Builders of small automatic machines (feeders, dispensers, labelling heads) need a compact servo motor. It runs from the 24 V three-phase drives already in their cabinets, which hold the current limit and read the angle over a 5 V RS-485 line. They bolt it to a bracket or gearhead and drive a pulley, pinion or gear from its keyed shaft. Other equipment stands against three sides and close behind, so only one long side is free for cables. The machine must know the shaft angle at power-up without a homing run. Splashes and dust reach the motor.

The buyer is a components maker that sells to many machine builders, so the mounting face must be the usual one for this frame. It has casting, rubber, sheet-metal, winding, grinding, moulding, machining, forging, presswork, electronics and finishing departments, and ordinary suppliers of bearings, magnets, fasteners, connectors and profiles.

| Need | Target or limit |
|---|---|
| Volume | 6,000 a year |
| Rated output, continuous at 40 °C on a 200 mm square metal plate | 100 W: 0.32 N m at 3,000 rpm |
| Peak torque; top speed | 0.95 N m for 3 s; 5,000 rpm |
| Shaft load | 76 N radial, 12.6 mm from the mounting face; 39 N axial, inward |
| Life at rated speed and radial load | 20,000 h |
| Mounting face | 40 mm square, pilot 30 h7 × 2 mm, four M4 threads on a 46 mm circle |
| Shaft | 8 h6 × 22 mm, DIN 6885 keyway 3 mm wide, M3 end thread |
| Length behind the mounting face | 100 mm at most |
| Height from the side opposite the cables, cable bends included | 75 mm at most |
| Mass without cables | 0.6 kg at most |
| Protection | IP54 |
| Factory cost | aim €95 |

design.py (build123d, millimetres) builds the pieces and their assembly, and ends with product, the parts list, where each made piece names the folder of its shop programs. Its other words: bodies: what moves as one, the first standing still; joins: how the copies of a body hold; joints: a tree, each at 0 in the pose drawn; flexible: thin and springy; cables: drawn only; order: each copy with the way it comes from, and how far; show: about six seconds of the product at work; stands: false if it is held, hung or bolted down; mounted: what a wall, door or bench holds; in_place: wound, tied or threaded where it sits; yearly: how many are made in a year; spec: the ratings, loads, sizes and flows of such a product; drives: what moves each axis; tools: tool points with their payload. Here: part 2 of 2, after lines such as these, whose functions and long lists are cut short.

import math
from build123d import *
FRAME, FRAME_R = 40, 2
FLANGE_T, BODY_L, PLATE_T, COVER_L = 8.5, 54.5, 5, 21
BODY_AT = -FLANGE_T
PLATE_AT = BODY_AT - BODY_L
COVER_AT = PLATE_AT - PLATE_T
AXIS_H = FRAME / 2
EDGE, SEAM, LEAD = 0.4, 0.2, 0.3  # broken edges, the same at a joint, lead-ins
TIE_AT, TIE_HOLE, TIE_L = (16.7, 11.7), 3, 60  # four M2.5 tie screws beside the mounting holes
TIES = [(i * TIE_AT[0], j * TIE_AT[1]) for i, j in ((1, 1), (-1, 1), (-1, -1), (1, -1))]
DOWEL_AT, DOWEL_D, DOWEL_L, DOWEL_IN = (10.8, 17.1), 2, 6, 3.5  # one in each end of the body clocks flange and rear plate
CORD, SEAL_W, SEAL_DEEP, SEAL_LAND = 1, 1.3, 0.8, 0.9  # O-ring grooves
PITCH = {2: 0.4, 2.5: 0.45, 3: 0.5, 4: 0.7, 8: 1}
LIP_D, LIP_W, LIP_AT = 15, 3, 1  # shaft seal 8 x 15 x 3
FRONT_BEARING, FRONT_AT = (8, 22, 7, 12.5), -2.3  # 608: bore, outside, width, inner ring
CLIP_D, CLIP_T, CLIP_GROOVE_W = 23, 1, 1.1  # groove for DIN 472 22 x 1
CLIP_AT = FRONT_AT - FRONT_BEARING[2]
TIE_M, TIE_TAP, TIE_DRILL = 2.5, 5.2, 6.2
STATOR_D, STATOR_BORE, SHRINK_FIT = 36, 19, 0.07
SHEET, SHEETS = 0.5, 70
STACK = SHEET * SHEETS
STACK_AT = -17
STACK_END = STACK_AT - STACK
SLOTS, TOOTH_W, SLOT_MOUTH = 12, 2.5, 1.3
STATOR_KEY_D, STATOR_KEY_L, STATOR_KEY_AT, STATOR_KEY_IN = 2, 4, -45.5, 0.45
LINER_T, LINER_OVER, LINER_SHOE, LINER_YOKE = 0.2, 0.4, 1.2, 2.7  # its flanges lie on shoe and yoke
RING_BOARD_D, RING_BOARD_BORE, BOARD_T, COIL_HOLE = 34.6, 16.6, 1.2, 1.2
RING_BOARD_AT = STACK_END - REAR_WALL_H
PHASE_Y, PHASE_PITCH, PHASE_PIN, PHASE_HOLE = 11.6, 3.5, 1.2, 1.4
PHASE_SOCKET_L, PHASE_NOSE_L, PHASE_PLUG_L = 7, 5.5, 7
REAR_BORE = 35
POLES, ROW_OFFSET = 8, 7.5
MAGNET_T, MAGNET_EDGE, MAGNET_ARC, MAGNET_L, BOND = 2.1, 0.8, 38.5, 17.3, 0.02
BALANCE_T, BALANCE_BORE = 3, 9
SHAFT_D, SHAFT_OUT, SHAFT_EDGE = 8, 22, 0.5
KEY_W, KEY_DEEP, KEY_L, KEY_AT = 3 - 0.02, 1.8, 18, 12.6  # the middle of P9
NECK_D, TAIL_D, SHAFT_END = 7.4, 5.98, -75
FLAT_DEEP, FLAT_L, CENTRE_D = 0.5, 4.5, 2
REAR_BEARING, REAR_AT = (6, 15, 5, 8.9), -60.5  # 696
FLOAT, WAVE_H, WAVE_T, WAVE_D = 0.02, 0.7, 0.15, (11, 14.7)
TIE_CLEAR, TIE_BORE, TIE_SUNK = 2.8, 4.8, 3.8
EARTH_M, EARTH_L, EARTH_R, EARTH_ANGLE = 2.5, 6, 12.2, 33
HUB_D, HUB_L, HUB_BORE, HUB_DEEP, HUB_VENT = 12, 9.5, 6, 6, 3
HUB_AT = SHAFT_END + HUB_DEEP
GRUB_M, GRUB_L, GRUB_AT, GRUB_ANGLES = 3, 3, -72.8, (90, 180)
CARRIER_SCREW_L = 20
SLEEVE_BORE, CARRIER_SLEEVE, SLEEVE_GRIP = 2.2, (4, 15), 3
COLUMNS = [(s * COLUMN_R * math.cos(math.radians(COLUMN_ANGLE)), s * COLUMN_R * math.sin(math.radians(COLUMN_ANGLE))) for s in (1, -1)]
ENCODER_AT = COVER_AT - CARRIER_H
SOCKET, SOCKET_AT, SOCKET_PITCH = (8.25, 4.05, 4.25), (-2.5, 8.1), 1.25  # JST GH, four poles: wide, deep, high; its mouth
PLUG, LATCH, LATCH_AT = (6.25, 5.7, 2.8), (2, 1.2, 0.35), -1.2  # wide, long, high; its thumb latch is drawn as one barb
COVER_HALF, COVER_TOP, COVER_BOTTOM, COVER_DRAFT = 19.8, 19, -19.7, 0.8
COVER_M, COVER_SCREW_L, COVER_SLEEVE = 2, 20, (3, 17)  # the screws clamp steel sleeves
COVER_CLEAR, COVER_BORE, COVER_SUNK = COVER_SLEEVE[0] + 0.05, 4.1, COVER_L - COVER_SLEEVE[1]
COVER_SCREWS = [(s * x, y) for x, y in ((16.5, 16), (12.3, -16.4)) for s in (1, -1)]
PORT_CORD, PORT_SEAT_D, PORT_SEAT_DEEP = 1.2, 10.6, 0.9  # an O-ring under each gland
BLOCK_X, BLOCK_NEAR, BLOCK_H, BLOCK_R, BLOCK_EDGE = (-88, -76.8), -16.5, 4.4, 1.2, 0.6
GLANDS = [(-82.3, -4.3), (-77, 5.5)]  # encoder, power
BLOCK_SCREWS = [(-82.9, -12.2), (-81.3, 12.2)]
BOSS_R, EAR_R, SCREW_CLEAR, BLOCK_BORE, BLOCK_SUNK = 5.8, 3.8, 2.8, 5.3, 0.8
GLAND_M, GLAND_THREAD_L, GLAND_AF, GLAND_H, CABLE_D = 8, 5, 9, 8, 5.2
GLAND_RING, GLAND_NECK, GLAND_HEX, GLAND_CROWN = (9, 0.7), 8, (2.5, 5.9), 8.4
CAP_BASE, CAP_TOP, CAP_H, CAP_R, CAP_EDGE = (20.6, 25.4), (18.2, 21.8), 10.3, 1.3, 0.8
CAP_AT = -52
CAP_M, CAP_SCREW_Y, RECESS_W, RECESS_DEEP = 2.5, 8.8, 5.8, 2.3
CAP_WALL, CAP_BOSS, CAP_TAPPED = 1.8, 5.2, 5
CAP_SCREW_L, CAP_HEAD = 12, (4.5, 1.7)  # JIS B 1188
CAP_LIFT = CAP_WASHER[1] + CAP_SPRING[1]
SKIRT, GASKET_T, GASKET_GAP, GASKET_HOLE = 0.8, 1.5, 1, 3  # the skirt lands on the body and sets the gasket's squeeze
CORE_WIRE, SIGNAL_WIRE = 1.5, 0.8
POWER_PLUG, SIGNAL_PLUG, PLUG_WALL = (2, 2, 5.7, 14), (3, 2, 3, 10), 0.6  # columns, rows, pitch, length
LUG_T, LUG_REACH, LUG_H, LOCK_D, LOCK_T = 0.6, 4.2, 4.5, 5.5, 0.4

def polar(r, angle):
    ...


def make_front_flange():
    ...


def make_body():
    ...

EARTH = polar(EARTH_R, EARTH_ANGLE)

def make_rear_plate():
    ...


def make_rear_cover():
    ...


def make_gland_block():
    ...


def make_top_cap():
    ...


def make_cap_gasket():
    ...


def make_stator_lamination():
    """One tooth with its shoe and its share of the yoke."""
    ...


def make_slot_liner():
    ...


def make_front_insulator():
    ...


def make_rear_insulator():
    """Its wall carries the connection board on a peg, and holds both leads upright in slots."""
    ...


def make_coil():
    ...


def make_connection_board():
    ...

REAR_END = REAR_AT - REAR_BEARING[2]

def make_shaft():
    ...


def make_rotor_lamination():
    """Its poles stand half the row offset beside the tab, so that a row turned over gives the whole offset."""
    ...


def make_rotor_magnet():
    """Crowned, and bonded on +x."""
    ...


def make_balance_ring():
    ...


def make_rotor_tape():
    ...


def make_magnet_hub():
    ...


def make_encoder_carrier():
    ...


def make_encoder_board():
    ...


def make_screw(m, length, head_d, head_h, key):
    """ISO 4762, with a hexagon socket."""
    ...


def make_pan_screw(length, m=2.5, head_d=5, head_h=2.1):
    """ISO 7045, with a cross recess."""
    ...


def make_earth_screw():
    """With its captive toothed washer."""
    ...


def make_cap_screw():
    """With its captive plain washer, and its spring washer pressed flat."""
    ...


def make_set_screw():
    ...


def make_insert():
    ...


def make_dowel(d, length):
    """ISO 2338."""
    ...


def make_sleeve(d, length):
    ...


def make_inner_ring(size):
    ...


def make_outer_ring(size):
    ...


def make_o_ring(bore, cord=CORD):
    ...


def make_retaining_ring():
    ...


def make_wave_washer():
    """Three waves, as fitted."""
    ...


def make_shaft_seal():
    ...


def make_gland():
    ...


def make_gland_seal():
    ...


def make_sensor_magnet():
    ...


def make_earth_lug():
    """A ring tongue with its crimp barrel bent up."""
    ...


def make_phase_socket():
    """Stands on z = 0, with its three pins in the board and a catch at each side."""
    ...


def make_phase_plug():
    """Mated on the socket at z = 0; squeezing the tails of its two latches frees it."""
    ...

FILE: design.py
def make_encoder_socket():
    """Stands on z = 0, with its mouth at y = 0."""
    with BuildPart() as socket:
        Box(*SOCKET, align=(Align.CENTER, Align.MAX, Align.MIN))
        with Locations((0, 0, 0.5)):
            Box(PLUG[0], SOCKET[1] - 0.8, PLUG[2], align=(Align.CENTER, Align.MAX, Align.MIN), mode=Mode.SUBTRACT)
        with Locations((0, LATCH_AT, 0.5)):
            Box(LATCH[0] + 0.2, LATCH[1] + 0.2, SOCKET[2], align=(Align.CENTER, Align.MAX, Align.MIN), mode=Mode.SUBTRACT)
    return socket.part


def make_encoder_plug():
    with BuildPart() as plug:
        with Locations((0, 0.8 - SOCKET[1], 0.5)):
            Box(*PLUG, align=(Align.CENTER, Align.MIN, Align.MIN))
        with BuildSketch(Plane.YZ):
            with Locations((LATCH_AT, 0.5 + PLUG[2])):
                Polygon((0, 0), (0, LATCH[2]), (-LATCH[1], 0), align=None)
        extrude(amount=LATCH[0] / 2, both=True)
    return plug.part


def make_cable_plug(columns, rows, pitch, length):
    """A latched housing that lies on z = 0, with the cable at x = 0 and keyed towers toward +x."""
    wide, high = columns * pitch + 2 * PLUG_WALL, rows * pitch + 2 * PLUG_WALL
    with BuildPart() as plug:
        Box(length, wide, high, align=(Align.MIN, Align.CENTER, Align.MIN))
        chamfer(plug.edges().filter_by(Axis.X), EDGE)
        with BuildSketch(Plane.YZ.offset(length)) as towers:
            with Locations((0, high / 2)):
                with GridLocations(pitch, pitch, columns, rows):
                    Rectangle(pitch - 0.6, pitch - 0.6)
                    Circle(pitch / 5, mode=Mode.SUBTRACT)
            chamfer(towers.vertices().group_by(Axis.Y)[0], pitch / 5)
        extrude(amount=0.7 * length)
        with BuildSketch(Plane.XZ):
            Polygon((0.6 * length, high), (0.8 * length, high), (0.8 * length, high + 1), (1.5 * length, high + 1), (1.4 * length, high + 2),
                    (0.2 * length, high + 2.6), (0.2 * length, high + 1.6), (0.6 * length, high + 1.2), align=None)
        extrude(amount=pitch / 2, both=True)
    return plug.part


# ---------------------------------------------------------------- assembly

def on_axis(station, x=0.0, y=0.0, turn=0.0, back=False):
    """A place with z along the shaft (or, for back, against it) and y up."""
    return Pos(station, 0, AXIS_H) * Location(Plane.YZ) * Pos(x, y) * Rot(0, 0, turn) * Rot(0, 180 * back, 0)


BLOCK_Z = AXIS_H + COVER_TOP
GLAND_Z = BLOCK_Z + BLOCK_H
ROW = SHEETS // 2
MAGNET_PLACES = [(STACK_AT - (row + 0.5) * STACK / 2 - MAGNET_L / 2, k * 360 / POLES + (0.5 - row) * ROW_OFFSET) for row in (0, 1) for k in range(POLES)]
FRONT_O_RING, REAR_O_RING = STATOR_D - 2 * CORD, REAR_BORE - 2 * CORD
GROOVE = SEAL_LAND + SEAL_W / 2
LUG_PLACE = on_axis(COVER_AT, *EARTH, turn=EARTH_ANGLE + 80, back=True)
SOCKET_PLACE = on_axis(ENCODER_AT - BOARD_T, *SOCKET_AT, back=True)
PHASE_PLACE = on_axis(RING_BOARD_AT - BOARD_T, 0, PHASE_Y, back=True)
TEETH = [k * 360 / SLOTS for k in range(SLOTS)]
POWER_END, SIGNAL_END = (66, 52), (82, 46)  # where the plugs lie on the bench

if __name__ == "__main__":
    stator_lamination, rotor_lamination, liner, coil = make_stator_lamination(), make_rotor_lamination(), make_slot_liner(), make_coil()
    front_insulator, rear_insulator, dowel = make_front_insulator(), make_rear_insulator(), make_dowel(DOWEL_D, DOWEL_L)
    magnet, balance_ring, rear_o_ring = make_rotor_magnet(), make_balance_ring(), make_o_ring(REAR_O_RING)
    tie_screw, cover_screw, carrier_screw = make_screw(TIE_M, TIE_L, 4.5, 2.5, 2), make_screw(COVER_M, COVER_SCREW_L, 3.8, 2, 1.5), make_screw(COVER_M, CARRIER_SCREW_L, 3.8, 2, 1.5)
    cap_screw, block_screw, set_screw, insert = make_cap_screw(), make_pan_screw(8), make_set_screw(), make_insert()
    gland, gland_seal, port_o_ring = make_gland(), make_gland_seal(), make_o_ring(GLAND_M, PORT_CORD)
    carrier_sleeve, cover_sleeve = make_sleeve(*CARRIER_SLEEVE), make_sleeve(*COVER_SLEEVE)
    assembly = Compound(children=[
        on_axis(BODY_AT) * make_body(),  # Body-1
        on_axis(0) * make_front_flange(),  # Front flange-1
        on_axis(PLATE_AT) * make_rear_plate(),  # Rear plate-1
        *[on_axis(station, *DOWEL_AT, back=back) * dowel for station, back in ((BODY_AT - DOWEL_IN, False), (PLATE_AT + DOWEL_IN, True))],  # Dowel
        Pos(STATOR_KEY_AT, 0, AXIS_H + STATOR_D / 2 - STATOR_KEY_IN) * make_dowel(STATOR_KEY_D, STATOR_KEY_L),  # Stator key-1
        *[on_axis(COVER_AT + TIE_SUNK, x, y, back=True) * tie_screw for x, y in TIES],  # Tie screw
        on_axis(BODY_AT - GROOVE) * make_o_ring(FRONT_O_RING),  # Front O-ring-1
        *[on_axis(station) * rear_o_ring for station in (PLATE_AT + GROOVE, COVER_AT - GROOVE)],  # Rear O-ring
        on_axis(LIP_AT) * make_shaft_seal(),  # Shaft seal-1
        on_axis(CLIP_AT) * make_outer_ring(FRONT_BEARING),  # Front bearing outer ring-1
        on_axis(CLIP_AT) * make_inner_ring(FRONT_BEARING),  # Front bearing inner ring-1
        on_axis(CLIP_AT - CLIP_T) * make_retaining_ring(),  # Retaining ring-1
        on_axis(REAR_END) * make_outer_ring(REAR_BEARING),  # Rear bearing outer ring-1
        on_axis(REAR_END) * make_inner_ring(REAR_BEARING),  # Rear bearing inner ring-1
        on_axis(REAR_END - WAVE_H) * make_wave_washer(),  # Wave washer-1
        *[on_axis(STACK_END + k * SHEET, turn=turn) * stator_lamination for turn in TEETH for k in range(SHEETS)],  # Stator lamination
        *[on_axis(station, turn=turn, back=back) * liner for turn in TEETH for station, back in ((STACK_END - LINER_OVER, False), (STACK_AT + LINER_OVER, True))],  # Slot liner
        *[on_axis(STACK_AT, turn=turn) * front_insulator for turn in TEETH],  # Front insulator
        *[on_axis(STACK_END, turn=turn, back=True) * rear_insulator for turn in TEETH],  # Rear insulator
        *[on_axis(STACK_END, turn=turn) * coil for turn in TEETH],  # Coil
        on_axis(RING_BOARD_AT, back=True) * make_connection_board(),  # Connection board-1
        PHASE_PLACE * make_phase_socket(),  # Phase socket-1
        PHASE_PLACE * make_phase_plug(),  # Phase plug-1
        on_axis(0) * make_shaft(),  # Shaft-1
        *[on_axis(station) * balance_ring for station in (STACK_AT, STACK_END - BALANCE_T)],  # Balance ring
        *[on_axis(STACK_AT - (k + 1) * SHEET) * rotor_lamination for k in range(ROW)],  # Rotor lamination
        *[on_axis(STACK_AT - k * SHEET, back=True) * rotor_lamination for k in range(ROW, SHEETS)],  # Rotor lamination
        *[on_axis(station, turn=angle) * magnet for station, angle in MAGNET_PLACES],  # Rotor magnet
        on_axis(STACK_END - BALANCE_T / 2) * make_rotor_tape(),  # Rotor tape-1
        on_axis(HUB_AT) * make_magnet_hub(),  # Magnet hub-1
        on_axis(HUB_AT - HUB_L) * make_sensor_magnet(),  # Sensor magnet-1
        *[on_axis(GRUB_AT, turn=a) * Pos(TAIL_D / 2 - flat + GRUB_L, 0) * Rot(0, 90, 0) * set_screw for a, flat in zip(GRUB_ANGLES, (FLAT_DEEP, 0))],  # Set screw
        on_axis(COVER_AT) * make_encoder_carrier(),  # Encoder carrier-1
        *[on_axis(ENCODER_AT, x, y) * carrier_sleeve for x, y in COLUMNS],  # Carrier sleeve
        on_axis(ENCODER_AT, back=True) * make_encoder_board(),  # Encoder board-1
        *[on_axis(ENCODER_AT - BOARD_T, x, y, back=True) * carrier_screw for x, y in COLUMNS],  # Carrier screw
        SOCKET_PLACE * make_encoder_socket(),  # Encoder socket-1
        SOCKET_PLACE * make_encoder_plug(),  # Encoder plug-1
        LUG_PLACE * make_earth_lug(),  # Earth lug-1
        LUG_PLACE * Pos(0, 0, LUG_T) * make_earth_screw(),  # Earth screw-1
        on_axis(COVER_AT) * make_rear_cover(),  # Rear cover-1
        *[on_axis(COVER_AT, x, y, back=True) * cover_sleeve for x, y in COVER_SCREWS],  # Cover sleeve
        *[on_axis(COVER_AT - COVER_L + COVER_SUNK, x, y, back=True) * cover_screw for x, y in COVER_SCREWS],  # Cover screw
        *[Pos(x, y, BLOCK_Z) * insert for x, y in BLOCK_SCREWS],  # Insert
        *[Pos(x, y, BLOCK_Z - PORT_SEAT_DEEP / 2) * port_o_ring for x, y in GLANDS],  # Port O-ring
        Pos(*GLANDS[0], BLOCK_Z) * make_gland_block(),  # Gland block-1
        *[Location((x, y, GLAND_Z - BLOCK_SUNK), 20) * block_screw for x, y in BLOCK_SCREWS],  # Block screw
        *[Location((x, y, GLAND_Z), turn) * gland for (x, y), turn in zip(GLANDS, (15, 50))],  # Gland
        *[Pos(x, y, GLAND_Z + GLAND_HEX[0]) * gland_seal for x, y in GLANDS],  # Gland seal
        Pos(CAP_AT, 0, FRAME - (GASKET_T - GASKET_GAP) / 2) * make_cap_gasket(),  # Cap gasket-1
        Pos(CAP_AT, 0, FRAME) * make_top_cap(),  # Top cap-1
        *[Location((CAP_AT, s * CAP_SCREW_Y, FRAME + CAP_H - RECESS_DEEP), 35) * cap_screw for s in (-1, 1)],  # Cap screw
        Location(POWER_END, 90) * make_cable_plug(*POWER_PLUG),  # Power plug-1
        Location(SIGNAL_END, 90) * make_cable_plug(*SIGNAL_PLUG),  # Signal plug-1
    ])


def copies(name, count):
    return [f"{name}-{k + 1}" for k in range(count)]


def put(names, way, travel):
    return {"put": [names] if isinstance(names, str) else names, "from": way, "travel": travel}


def run(d, finish, points, first, last):
    """A cable on the frame, through points on a smooth curve from the direction first to the direction last."""
    points = [Vector(p) for p in points]
    ways = [Vector(first), *(((b - a).normalized() + (c - b).normalized()).normalized() for a, b, c in zip(points, points[1:], points[2:])), Vector(last)]
    return {"d": d, "finish": finish, "through": [["frame", [round(v, 2) for v in p], [round(v, 3) for v in w]] for p, w in zip(points, ways)]}


FRONT, BACK, UP, DOWN, FAR = [1, 0, 0], [-1, 0, 0], [0, 0, 1], [0, 0, -1], [0, 1, 0]
(SIGNAL_X, SIGNAL_Y), (POWER_X, POWER_Y) = GLANDS
JACKET_END = BLOCK_Z
SIGNAL_ARCH = [(SIGNAL_X, 48), (-81.6, 52.4), (-77, 56.6), (-70, 59.5), (-59, 61.7), (-44, 62.8), (-14, 61.4), (14, 56.8), (38, 49.2)]
POWER_ARCH = [(POWER_X, 48), (-76.3, 52.4), (-70, 56.4), (-58, 58.2), (-34, 58.8), (-4, 56.9), (23, 52.9), (36, 49.6)]


def into_plug(end, plug):
    """The last straight of a cable, level with the middle of its plug."""
    (x, y), (_, rows, pitch, _) = end, plug
    return [(x, y - back, rows * pitch / 2 + PLUG_WALL) for back in (8, 0)]


def loop(d, colour, gland, quarter, coil, terminal, last):
    """A core from its quarter of the jacket's end, through its service loop, to its terminal."""
    start = Vector(*gland, JACKET_END) + Vector(polar(0.8 * d, 45 + 90 * quarter))
    return run(d, f"{colour} plastic", [start, *[(x, y, AXIS_H + z) for x, y, z in coil], terminal.position], DOWN, last)


# Service loops, as (quarter, points at station, across and above the axis): the power cores are 42 to 60 long
# and the signal cores 32 to 37, and with the cover 25 behind its place they need 36 and 30
POWER_LOOPS = {
    "red": (0, [(-74, 10, 10.5), (-76, 13, 6.5), (-80.5, 14.5, 5.5), (-85, 13, 7.5), (-86, 9.5, 10), (-83.5, 6, 11.5)]),
    "white": (1, [(-76.5, 9.5, 10.5), (-79.5, 10, 6.5), (-83.5, 8, 5.5), (-86, 4.5, 7.5), (-84.5, 1, 11.5), (-79, -0.5, 13)]),
    "blue": (3, [(-75, 7, 11), (-78.5, 8.5, 7.5), (-83, 8, 7.5), (-86, 5, 10.5), (-84.5, 0.5, 13.5), (-79, -3, 13)]),
    "green": (2, [(-75, -0.5, 10), (-79, -7.5, 10.5), (-84.5, -6.5, 14), (-85.5, 3, 15.5), (-83.5, 9.5, 11), (-79, 12, 5.5)]),
}
SIGNAL_LOOPS = {
    "red": (0, [(-79, -6, 13.5), (-80, -10.5, 10.5), (-85, -11, 10.5), (-86.5, -6, 13.5), (-85.5, -2, 13.5)]),
    "black": (1, [(-82, 1, 13.5), (-78, 3.5, 10), (-73.5, 1.5, 12), (-76, -2, 15.5), (-81, -3, 15)]),
    "yellow": (2, [(-82, -4.5, 14), (-78.5, -2, 10.5), (-77, 2, 12), (-80.5, 3, 15.5), (-84, -1, 15.5)]),
    "green": (3, [(-81, -6, 12.5), (-77, -5.5, 8), (-73.5, -2.5, 10.5), (-76.5, -1, 15), (-82, -2.5, 15.5)]),
}
POWER_POLES = [*(PHASE_PLACE * Pos(k * PHASE_PITCH, 0, PHASE_SOCKET_L + PHASE_PLUG_L) for k in (-1, 0, 1)), LUG_PLACE * Pos(LUG_REACH, 0, LUG_H)]
SIGNAL_POLES = [SOCKET_PLACE * Pos((k - 1.5) * SOCKET_PITCH, PLUG[1] + 0.8 - SOCKET[1], 0.5 + PLUG[2] / 2) for k in range(4)]
STATOR_SHEETS, ROTOR_SHEETS = copies("Stator lamination", SLOTS * SHEETS), copies("Rotor lamination", SHEETS)
STACKS = [STATOR_SHEETS[k * SHEETS:(k + 1) * SHEETS] for k in range(SLOTS)]
COILS, LINERS, MAGNETS = copies("Coil", SLOTS), copies("Slot liner", 2 * SLOTS), copies("Rotor magnet", 2 * POLES)
FRONT_INSULATORS, REAR_INSULATORS = copies("Front insulator", SLOTS), copies("Rear insulator", SLOTS)


def segment(k):
    """A tooth is stacked, lined and wound on its own, open all round to the flyer, which lays both leads into their slots."""
    return {"group": f"segment {k + 1}", "steps": [
        *[put(sheet, FRONT, 5) for sheet in STACKS[k]], put(LINERS[2 * k:2 * k + 2], FRONT, 40),
        put(REAR_INSULATORS[k], BACK, 10), put(FRONT_INSULATORS[k], FRONT, 10), {"put": [COILS[k]], "in_place": "wound"},
    ]}


LOCKED = [("Tie screw", 4, "Front flange-1"), ("Cover screw", 4, "Rear plate-1"), ("Carrier screw", 2, "Rear plate-1"),
          ("Set screw", 2, "Magnet hub-1"), ("Cap screw", 2, "Body-1"), ("Gland", 2, "Gland block-1")]
BLACK, LAMINATION = "#1c1c1e plastic", "electrical steel M400-50A"
GLAND = "slim cable gland M8 x 1, 9 across flats, nickel-plated brass with NBR insert, for 4 to 5.5 mm cable"

# Winding: 4 coils of 11 turns in series a phase, in star, 0.26 ohm between lines. With the magnets warm a phase links 5.4 mWb:
# 0.046 N m/A and 3.9 V peak a 1000 rpm between lines. Less drag and saturation, the shaft gives 0.32 N m at 7.4 A,
# up to 5000 rpm on 24 V, and 0.95 N m at 23 A for 3 s. The 33 W of loss leave through the flange into the machine's plate.
product = {
    "name": "Compact servo motor, 40 mm frame, 100 W",
    "yearly": 6000,
    "pieces": {
        "Body": {"folder": "body", "material": "aluminium 6063-T6", "finish": "brushed aluminium",
                 "threads": [{"male": False, "d": CAP_M, "pitch": PITCH[CAP_M], "from": [x, FRAME / 2, CAP_AT - BODY_AT], "to": [x, FRAME / 2 - CAP_TAPPED, CAP_AT - BODY_AT]}
                             for x in (CAP_SCREW_Y, -CAP_SCREW_Y)]},
        "Front flange": {"folder": "front_flange", "material": "aluminium 6061-T6", "finish": "aluminium"},
        "Rear plate": {"folder": "rear_plate", "material": "aluminium 6061-T6", "finish": "#1c1c1e anodised"},
        "Rear cover": {"folder": "rear_cover", "material": "PA6-GF30", "finish": BLACK},
        "Gland block": {"folder": "gland_block", "material": "aluminium A380", "finish": "#1c1c1e paint"},
        "Top cap": {"folder": "top_cap", "material": "PA6-GF30 V0", "finish": BLACK},
        "Cap gasket": {"folder": "cap_gasket", "material": "foam", "finish": "black rubber"},  # closed-cell silicone sponge
        "Stator lamination": {"folder": "stator_lamination", "material": LAMINATION, "finish": "steel"},
        "Slot liner": {"folder": "slot_liner", "material": "PET", "finish": "white plastic"},  # class F polyester laminate
        "Front insulator": {"folder": "front_insulator", "material": "PPS-GF40", "finish": BLACK},
        "Rear insulator": {"folder": "rear_insulator", "material": "PPS-GF40", "finish": BLACK},
        "Coil": {"folder": "coil", "material": "copper", "finish": "copper", "flexible": True},  # soft grade 2 enamelled wire, class H, drawn bare
        "Connection board": {"folder": "connection_board", "material": "FR4", "finish": "green plastic"},
        "Shaft": {"folder": "shaft", "material": "stainless steel 420", "finish": "stainless steel"},
        "Rotor lamination": {"folder": "rotor_lamination", "material": LAMINATION, "finish": "steel"},
        "Balance ring": {"folder": "balance_ring", "material": "brass C360", "finish": "brass"},
        "Magnet hub": {"folder": "magnet_hub", "material": "brass C360", "finish": "brass"},
        "Encoder carrier": {"folder": "encoder_carrier", "material": "PBT-GF30", "finish": "#d8d0c0 plastic"},
        "Encoder board": {"folder": "encoder_board", "material": "FR4", "finish": "green plastic"},
        "Rotor magnet": {"bought": "NdFeB arc magnet N50SH, crowned, 17.3 x 5.2 x 2.1, nickel plated", "material": "neodymium", "finish": "nickel", "grams": 1.15},
        "Rotor tape": {"bought": "resin-filled glass banding tape, 0.1 thick", "material": "glass fibre", "finish": "#c9b878 plastic", "grams": 0.4},
        "Sensor magnet": {"bought": "MAGNET 6x2.5", "finish": "nickel"},  # magnetised across its diameter
        "Front bearing outer ring": {"bought": "BEARING 608"},
        "Front bearing inner ring": {"bought": "BEARING 608"},
        "Rear bearing outer ring": {"bought": "BEARING 696"},
        "Rear bearing inner ring": {"bought": "BEARING 696"},
        "Retaining ring": {"bought": "circlip DIN 472 22 x 1", "material": "spring steel", "finish": "blackened steel", "grams": 1.1, "flexible": True},
        "Wave washer": {"bought": "wave spring washer 11 x 14.7 x 0.15, free height 1.4, 20 N as fitted", "material": "spring steel", "finish": "steel", "grams": 0.1, "flexible": True},
        "Shaft seal": {"bought": "radial shaft seal 8 x 15 x 3, NBR", "material": "rubber NBR", "finish": "black rubber", "grams": 0.6},
        "Front O-ring": {"bought": "ORING 34x1", "material": "rubber NBR"},
        "Rear O-ring": {"bought": "ORING 33x1", "material": "rubber NBR"},
        "Port O-ring": {"bought": "ORING 8x1.2", "material": "rubber NBR"},
        "Tie screw": {"bought": "ISO4762 M2.5x60", "finish": "stainless steel"},
        "Dowel": {"bought": "ISO2338 2x6", "finish": "stainless steel"},
        "Stator key": {"bought": "ISO2338 2x4", "finish": "stainless steel"},
        "Cover sleeve": {"bought": "spacer sleeve 3 x 2.2 x 17, black stainless", "material": "stainless steel 304", "finish": "#1c1c1e paint", "grams": 0.44},
        "Carrier sleeve": {"bought": "dowel sleeve 4 h7 x 2.2 x 15, stainless", "material": "stainless steel 304", "finish": "stainless steel", "grams": 1},
        "Cover screw": {"bought": "ISO4762 M2x20", "finish": "stainless steel"},
        "Carrier screw": {"bought": "ISO4762 M2x20", "finish": "stainless steel"},
        "Cap screw": {"bought": "pan head screw M2.5 x 12 with captive spring washer and small plain washer, JIS B 1188", "material": "steel", "finish": "nickel", "grams": 0.65,
                      "threads": [{"male": True, "d": CAP_M, "pitch": PITCH[CAP_M], "from": [0, 0, 0], "to": [0, 0, CAP_LIFT - CAP_SCREW_L]}]},
        "Block screw": {"bought": "ISO7045 M2.5x8", "finish": "nickel"},
        "Earth screw": {"bought": "pan head screw M2.5 x 6 with captive toothed washer", "material": "steel", "finish": "nickel", "grams": 0.5,
                        "threads": [{"male": True, "d": EARTH_M, "pitch": PITCH[EARTH_M], "from": [0, 0, 0], "to": [0, 0, LOCK_T - EARTH_L]}]},
        "Set screw": {"bought": "ISO4026 M3x3", "finish": "stainless steel"},
        "Insert": {"bought": "INSERT M2.5x4"},
        "Gland": {"bought": GLAND, "material": "brass", "finish": "nickel", "grams": 2.3,
                  "threads": [{"male": True, "d": GLAND_M, "pitch": PITCH[GLAND_M], "from": [0, 0, 0], "to": [0, 0, -GLAND_THREAD_L]}]},
        "Gland seal": {"bought": GLAND, "material": "rubber NBR", "finish": "black rubber", "grams": 0.1},
        "Earth lug": {"bought": "ring terminal M2.5 for 0.75 mm2, bent 90 degrees", "material": "copper", "finish": "tin", "grams": 0.2},
        "Phase socket": {"bought": "keyed board socket, 3 poles at 3.5 pitch, 15 A, 30 A peak, 150 C", "material": "PA6", "finish": "black plastic", "grams": 1},
        "Phase plug": {"bought": "latched keyed plug, 3 poles at 3.5 pitch, 15 A, 30 A peak, 150 C", "material": "PA6", "finish": "#e8e0c8 plastic", "grams": 1.3},
        "Encoder socket": {"bought": "connector JST SM04B-GHS-TB, 4 poles, 1 A, 105 C", "material": "PA6", "finish": "#e8e0c8 plastic", "grams": 0.2},
        "Encoder plug": {"bought": "latched plug JST GHR-04V-S, 4 poles, 1 A, 105 C", "material": "PA6", "finish": "white plastic", "grams": 0.1},
        "Power plug": {"bought": "keyed cable plug, 4 poles at 5.7 pitch, 23 A", "material": "PA6", "finish": "black plastic", "grams": 5},
        "Signal plug": {"bought": "keyed cable plug, 6 poles at 3.0 pitch, 5 A", "material": "PA6", "finish": "black plastic", "grams": 1.5},
    },
    "bodies": {
        "frame": ["Body-1"],
        "rotor": ["Shaft-1", *ROTOR_SHEETS, *MAGNETS, *copies("Balance ring", 2), "Rotor tape-1", "Magnet hub-1", "Sensor magnet-1",
                  *copies("Set screw", 2), "Front bearing inner ring-1", "Rear bearing inner ring-1"],
    },
    "joins": [
        *[[a, b, "glue"] for sheets in (*STACKS, ROTOR_SHEETS) for a, b in zip(sheets, sheets[1:])],  # bonding varnish
        *[[stack[ROW], "Body-1", "glue"] for stack in STACKS],
        # Resin bonds liners, insulators and coils along the whole stack
        *[[name, STACKS[k // 2][ROW], "glue"] for k, name in enumerate(LINERS)],
        *[[name, stack[end], "glue"] for names, end in ((REAR_INSULATORS, 0), (FRONT_INSULATORS, -1)) for name, stack in zip(names, STACKS)],
        *[[a, b, "glue"] for a, b in zip(COILS, LINERS[::2])],
        *[[name, "Connection board-1", "solder"] for name in (*COILS, "Phase socket-1")],
        ["Phase plug-1", "Phase socket-1", "snap"],
        *[[name, "Body-1", "press"] for name in (*copies("Dowel", 2), "Stator key-1")],
        *[[ROTOR_SHEETS[k], "Shaft-1", "glue"] for k in (0, ROW - 1, ROW, SHEETS - 1)],
        *[[name, ROTOR_SHEETS[ROW // 2 + k // POLES * ROW], "glue"] for k, name in enumerate(MAGNETS)],  # each to its whole row
        *[[name, "Shaft-1", "press"] for name in (*copies("Balance ring", 2), "Rear bearing inner ring-1")],
        ["Front bearing inner ring-1", "Shaft-1", "glue"],  # retaining compound for 180 C in the press fit, which alone may let go when warm
        *[["Rotor tape-1", name, "glue"] for name in copies("Balance ring", 2)],  # and to every magnet
        ["Sensor magnet-1", "Magnet hub-1", "glue"],
        ["Front bearing outer ring-1", "Front flange-1", "glue"],  # retaining compound for 180 C; the circlip backs it up
        ["Shaft seal-1", "Front flange-1", "press"],
        *[[name, "Encoder carrier-1", "press"] for name in copies("Carrier sleeve", 2)],
        *[[name, "Rear cover-1", "press"] for name in copies("Insert", 2)],
        ["Encoder socket-1", "Encoder board-1", "solder"],
        ["Encoder plug-1", "Encoder socket-1", "snap"],
        # Thread lock, which also seals the threads of the cap screws and glands
        *[[name, host, "glue"] for screw, count, host in LOCKED for name in copies(screw, count)],
        *[[a, b, "glue"] for a, b in zip(copies("Block screw", 2), copies("Insert", 2))],
    ],
    "joints": [{"name": "output", "type": "hinge", "on": "frame", "moves": "rotor", "at": [0, 0, AXIS_H], "axis": FRONT}],
    "drives": [{"joint": "output", "by": ["Coil-1", "Rotor magnet-1"], "rated": 0.32, "peak": 0.95, "speed": 30000, "brake": False}],
    "tools": [{"on": "Shaft-1", "at": [KEY_AT, 0, AXIS_H], "payload_kg": 7.7}],

    # Supply rails, both from the outside drive, which also holds the current limit and the stop circuit:
    # - 24 V three-phase PWM, 7.4 A rated and 23 A peak: power plug, power cable (4 x 0.75 mm2), far gland, phase plug and
    #   socket (U red, V white, W blue), connection board, coils, star point. Earth ends on the lug.
    # - 5 V, 50 mA: signal plug, shielded encoder cable (4 x 26 AWG), near gland, encoder plug, encoder board.
    #   Red 5 V, black ground, yellow and green RS-485; the shield ends in the signal plug. There is no brake and no fan.
    #   The board is built for 125 C and sends its thermistor's reading with each angle; the drive trips at 100 C there,
    #   and guards the winding by its model of current and time.
    "cables": [
        run(CABLE_D, "black rubber", [(SIGNAL_X, SIGNAL_Y, JACKET_END), *[(x, SIGNAL_Y, z) for x, z in SIGNAL_ARCH],
                                      (58, -2, 38), (74, 8, 21), (81.5, 24, 6.5), *into_plug(SIGNAL_END, SIGNAL_PLUG)], UP, FAR),
        run(CABLE_D, "black rubber", [(POWER_X, POWER_Y, JACKET_END), *[(x, POWER_Y, z) for x, z in POWER_ARCH],
                                      (50, 8, 43), (61, 16, 28), (65.5, 30, 10), *into_plug(POWER_END, POWER_PLUG)], UP, FAR),
        *[loop(CORE_WIRE, colour, GLANDS[1], *way, pole, FRONT) for (colour, way), pole in zip(POWER_LOOPS.items(), POWER_POLES)],
        *[loop(SIGNAL_WIRE, colour, GLANDS[0], *way, pole, DOWN) for (colour, way), pole in zip(SIGNAL_LOOPS.items(), SIGNAL_POLES)],
    ],
    "order": [
        put("Body-1", UP, 50), put("Dowel-1", FRONT, 8), put("Dowel-2", BACK, 8), put("Stator key-1", UP, 8),
        {"group": "stator", "steps": [
            *[step for k in range(SLOTS) for step in (segment(k), put(f"@segment {k + 1}", FRONT, 50))],  # round an arbor, tongue in groove
            {"group": "connection", "steps": [put("Connection board-1", BACK, 5), put("Phase socket-1", BACK, 5)]},
            put("@connection", BACK, 10),  # then soldered, and the whole is impregnated
        ]},
        put("@stator", FRONT, 65),  # on the arbor, which takes its angle from the dowel, socket upward; the top groove runs onto the key
        {"group": "rotor", "steps": [
            put("Shaft-1", FRONT, 10), put("Balance ring-1", BACK, 65),
            *[put(sheet, BACK, 65) for sheet in ROTOR_SHEETS],
            *[put(name, [0, *polar(1, angle)], 5) for name, (_, angle) in zip(MAGNETS, MAGNET_PLACES)],
            put("Balance ring-2", BACK, 30),
            {"put": ["Rotor tape-1"], "in_place": "wound"},
            put(["Rear bearing inner ring-1", "Rear bearing outer ring-1"], BACK, 20),
            {"group": "front end", "steps": [
                put("Front flange-1", FRONT, 10),
                put(["Front bearing inner ring-1", "Front bearing outer ring-1"], BACK, 15),
                put("Retaining ring-1", BACK, 10), put("Front O-ring-1", BACK, 10),
            ]},
            put("@front end", FRONT, 40), put("Shaft seal-1", FRONT, 30),  # retaining compound goes on the shaft's front seat first
        ]},
        put("@rotor", FRONT, 75),  # on a guide, as the magnets pull sideways
        {"group": "rear end", "steps": [
            put("Rear plate-1", BACK, 10), put("Wave washer-1", FRONT, 10),
            put("Rear O-ring-1", FRONT, 10), put("Rear O-ring-2", BACK, 10),
        ]},
        put("@rear end", BACK, 20),
        put(copies("Tie screw", 4), BACK, 70),
        {"group": "hub", "steps": [
            put("Magnet hub-1", BACK, 10), put("Sensor magnet-1", BACK, 10),
        ]},
        put("@hub", BACK, 12),
        *[put(name, [0, *polar(1, angle)], 8) for name, angle in zip(copies("Set screw", 2), GRUB_ANGLES)],
        {"group": "carrier", "steps": [put("Encoder carrier-1", BACK, 5), put(copies("Carrier sleeve", 2), FRONT, 16)]},
        put("@carrier", BACK, 18),
        {"group": "encoder", "steps": [put("Encoder board-1", BACK, 5), put("Encoder socket-1", BACK, 5)]},
        put("@encoder", BACK, 10), put(copies("Carrier screw", 2), BACK, 25),
        # The cover is wired on the bench: both cables are clamped in their glands, and lug and plugs are crimped on after that
        {"group": "cover", "steps": [
            put("Rear cover-1", BACK, 10), put(copies("Insert", 2), UP, 8), put(copies("Port O-ring", 2), UP, 5), put("Gland block-1", UP, 8),
            put(copies("Block screw", 2), UP, 12), put(["Gland-1", "Gland seal-1"], UP, 10), put(["Gland-2", "Gland seal-2"], UP, 10),
        ]},
        # One arm holds the cover 25 behind its place, as far as the service loops let it; the other fits lug and plugs in the open
        put("Earth lug-1", BACK, 6), put("Earth screw-1", BACK, 15), put("Phase plug-1", BACK, 12), put("Encoder plug-1", UP, 6),
        put("@cover", BACK, 25), put(copies("Cover sleeve", 4), BACK, 25), put(copies("Cover screw", 4), BACK, 25),
        put("Cap gasket-1", UP, 5), put("Top cap-1", UP, 12), put(copies("Cap screw", 2), UP, 15),
        put(["Power plug-1", "Signal plug-1"], FAR, 20),
        # Last, a test stand turns the shaft against a reference encoder: the angle at which U's back EMF crosses zero, and a table
        # of the sensor's error over one turn, go into the encoder's flash. Key, dowels, sleeves and the hub's flat keep that zero.
    ],
    "show": [
        {"move": {"output": 90}, "seconds": 0.8}, {"move": {"output": 180}, "seconds": 0.8}, {"move": {"output": -90}, "seconds": 1.2},
        {"move": {"output": 990}, "seconds": 2, "steady": True}, {"move": {"output": 1080}, "seconds": 1.2},
    ],
    "stands": False,
    "mounted": ["Front flange-1"],
    "spec": {
        "grams": 450,
        "volts": 24, "watts": 100, "ip": 54,
        "mates": [["Front flange-1", "PCD 46"], ["Front flange-1", "M4"], ["Shaft-1", "M3"]],
        "loads": [{"on": "Shaft-1", "newtons": 76, "way": DOWN, "at": [KEY_AT, 0, AXIS_H]},
                  {"on": "Shaft-1", "newtons": 39, "way": BACK, "at": [SHAFT_OUT, 0, AXIS_H]},
                  {"joint": "output", "newton_metres": 0.95}],
    },
}
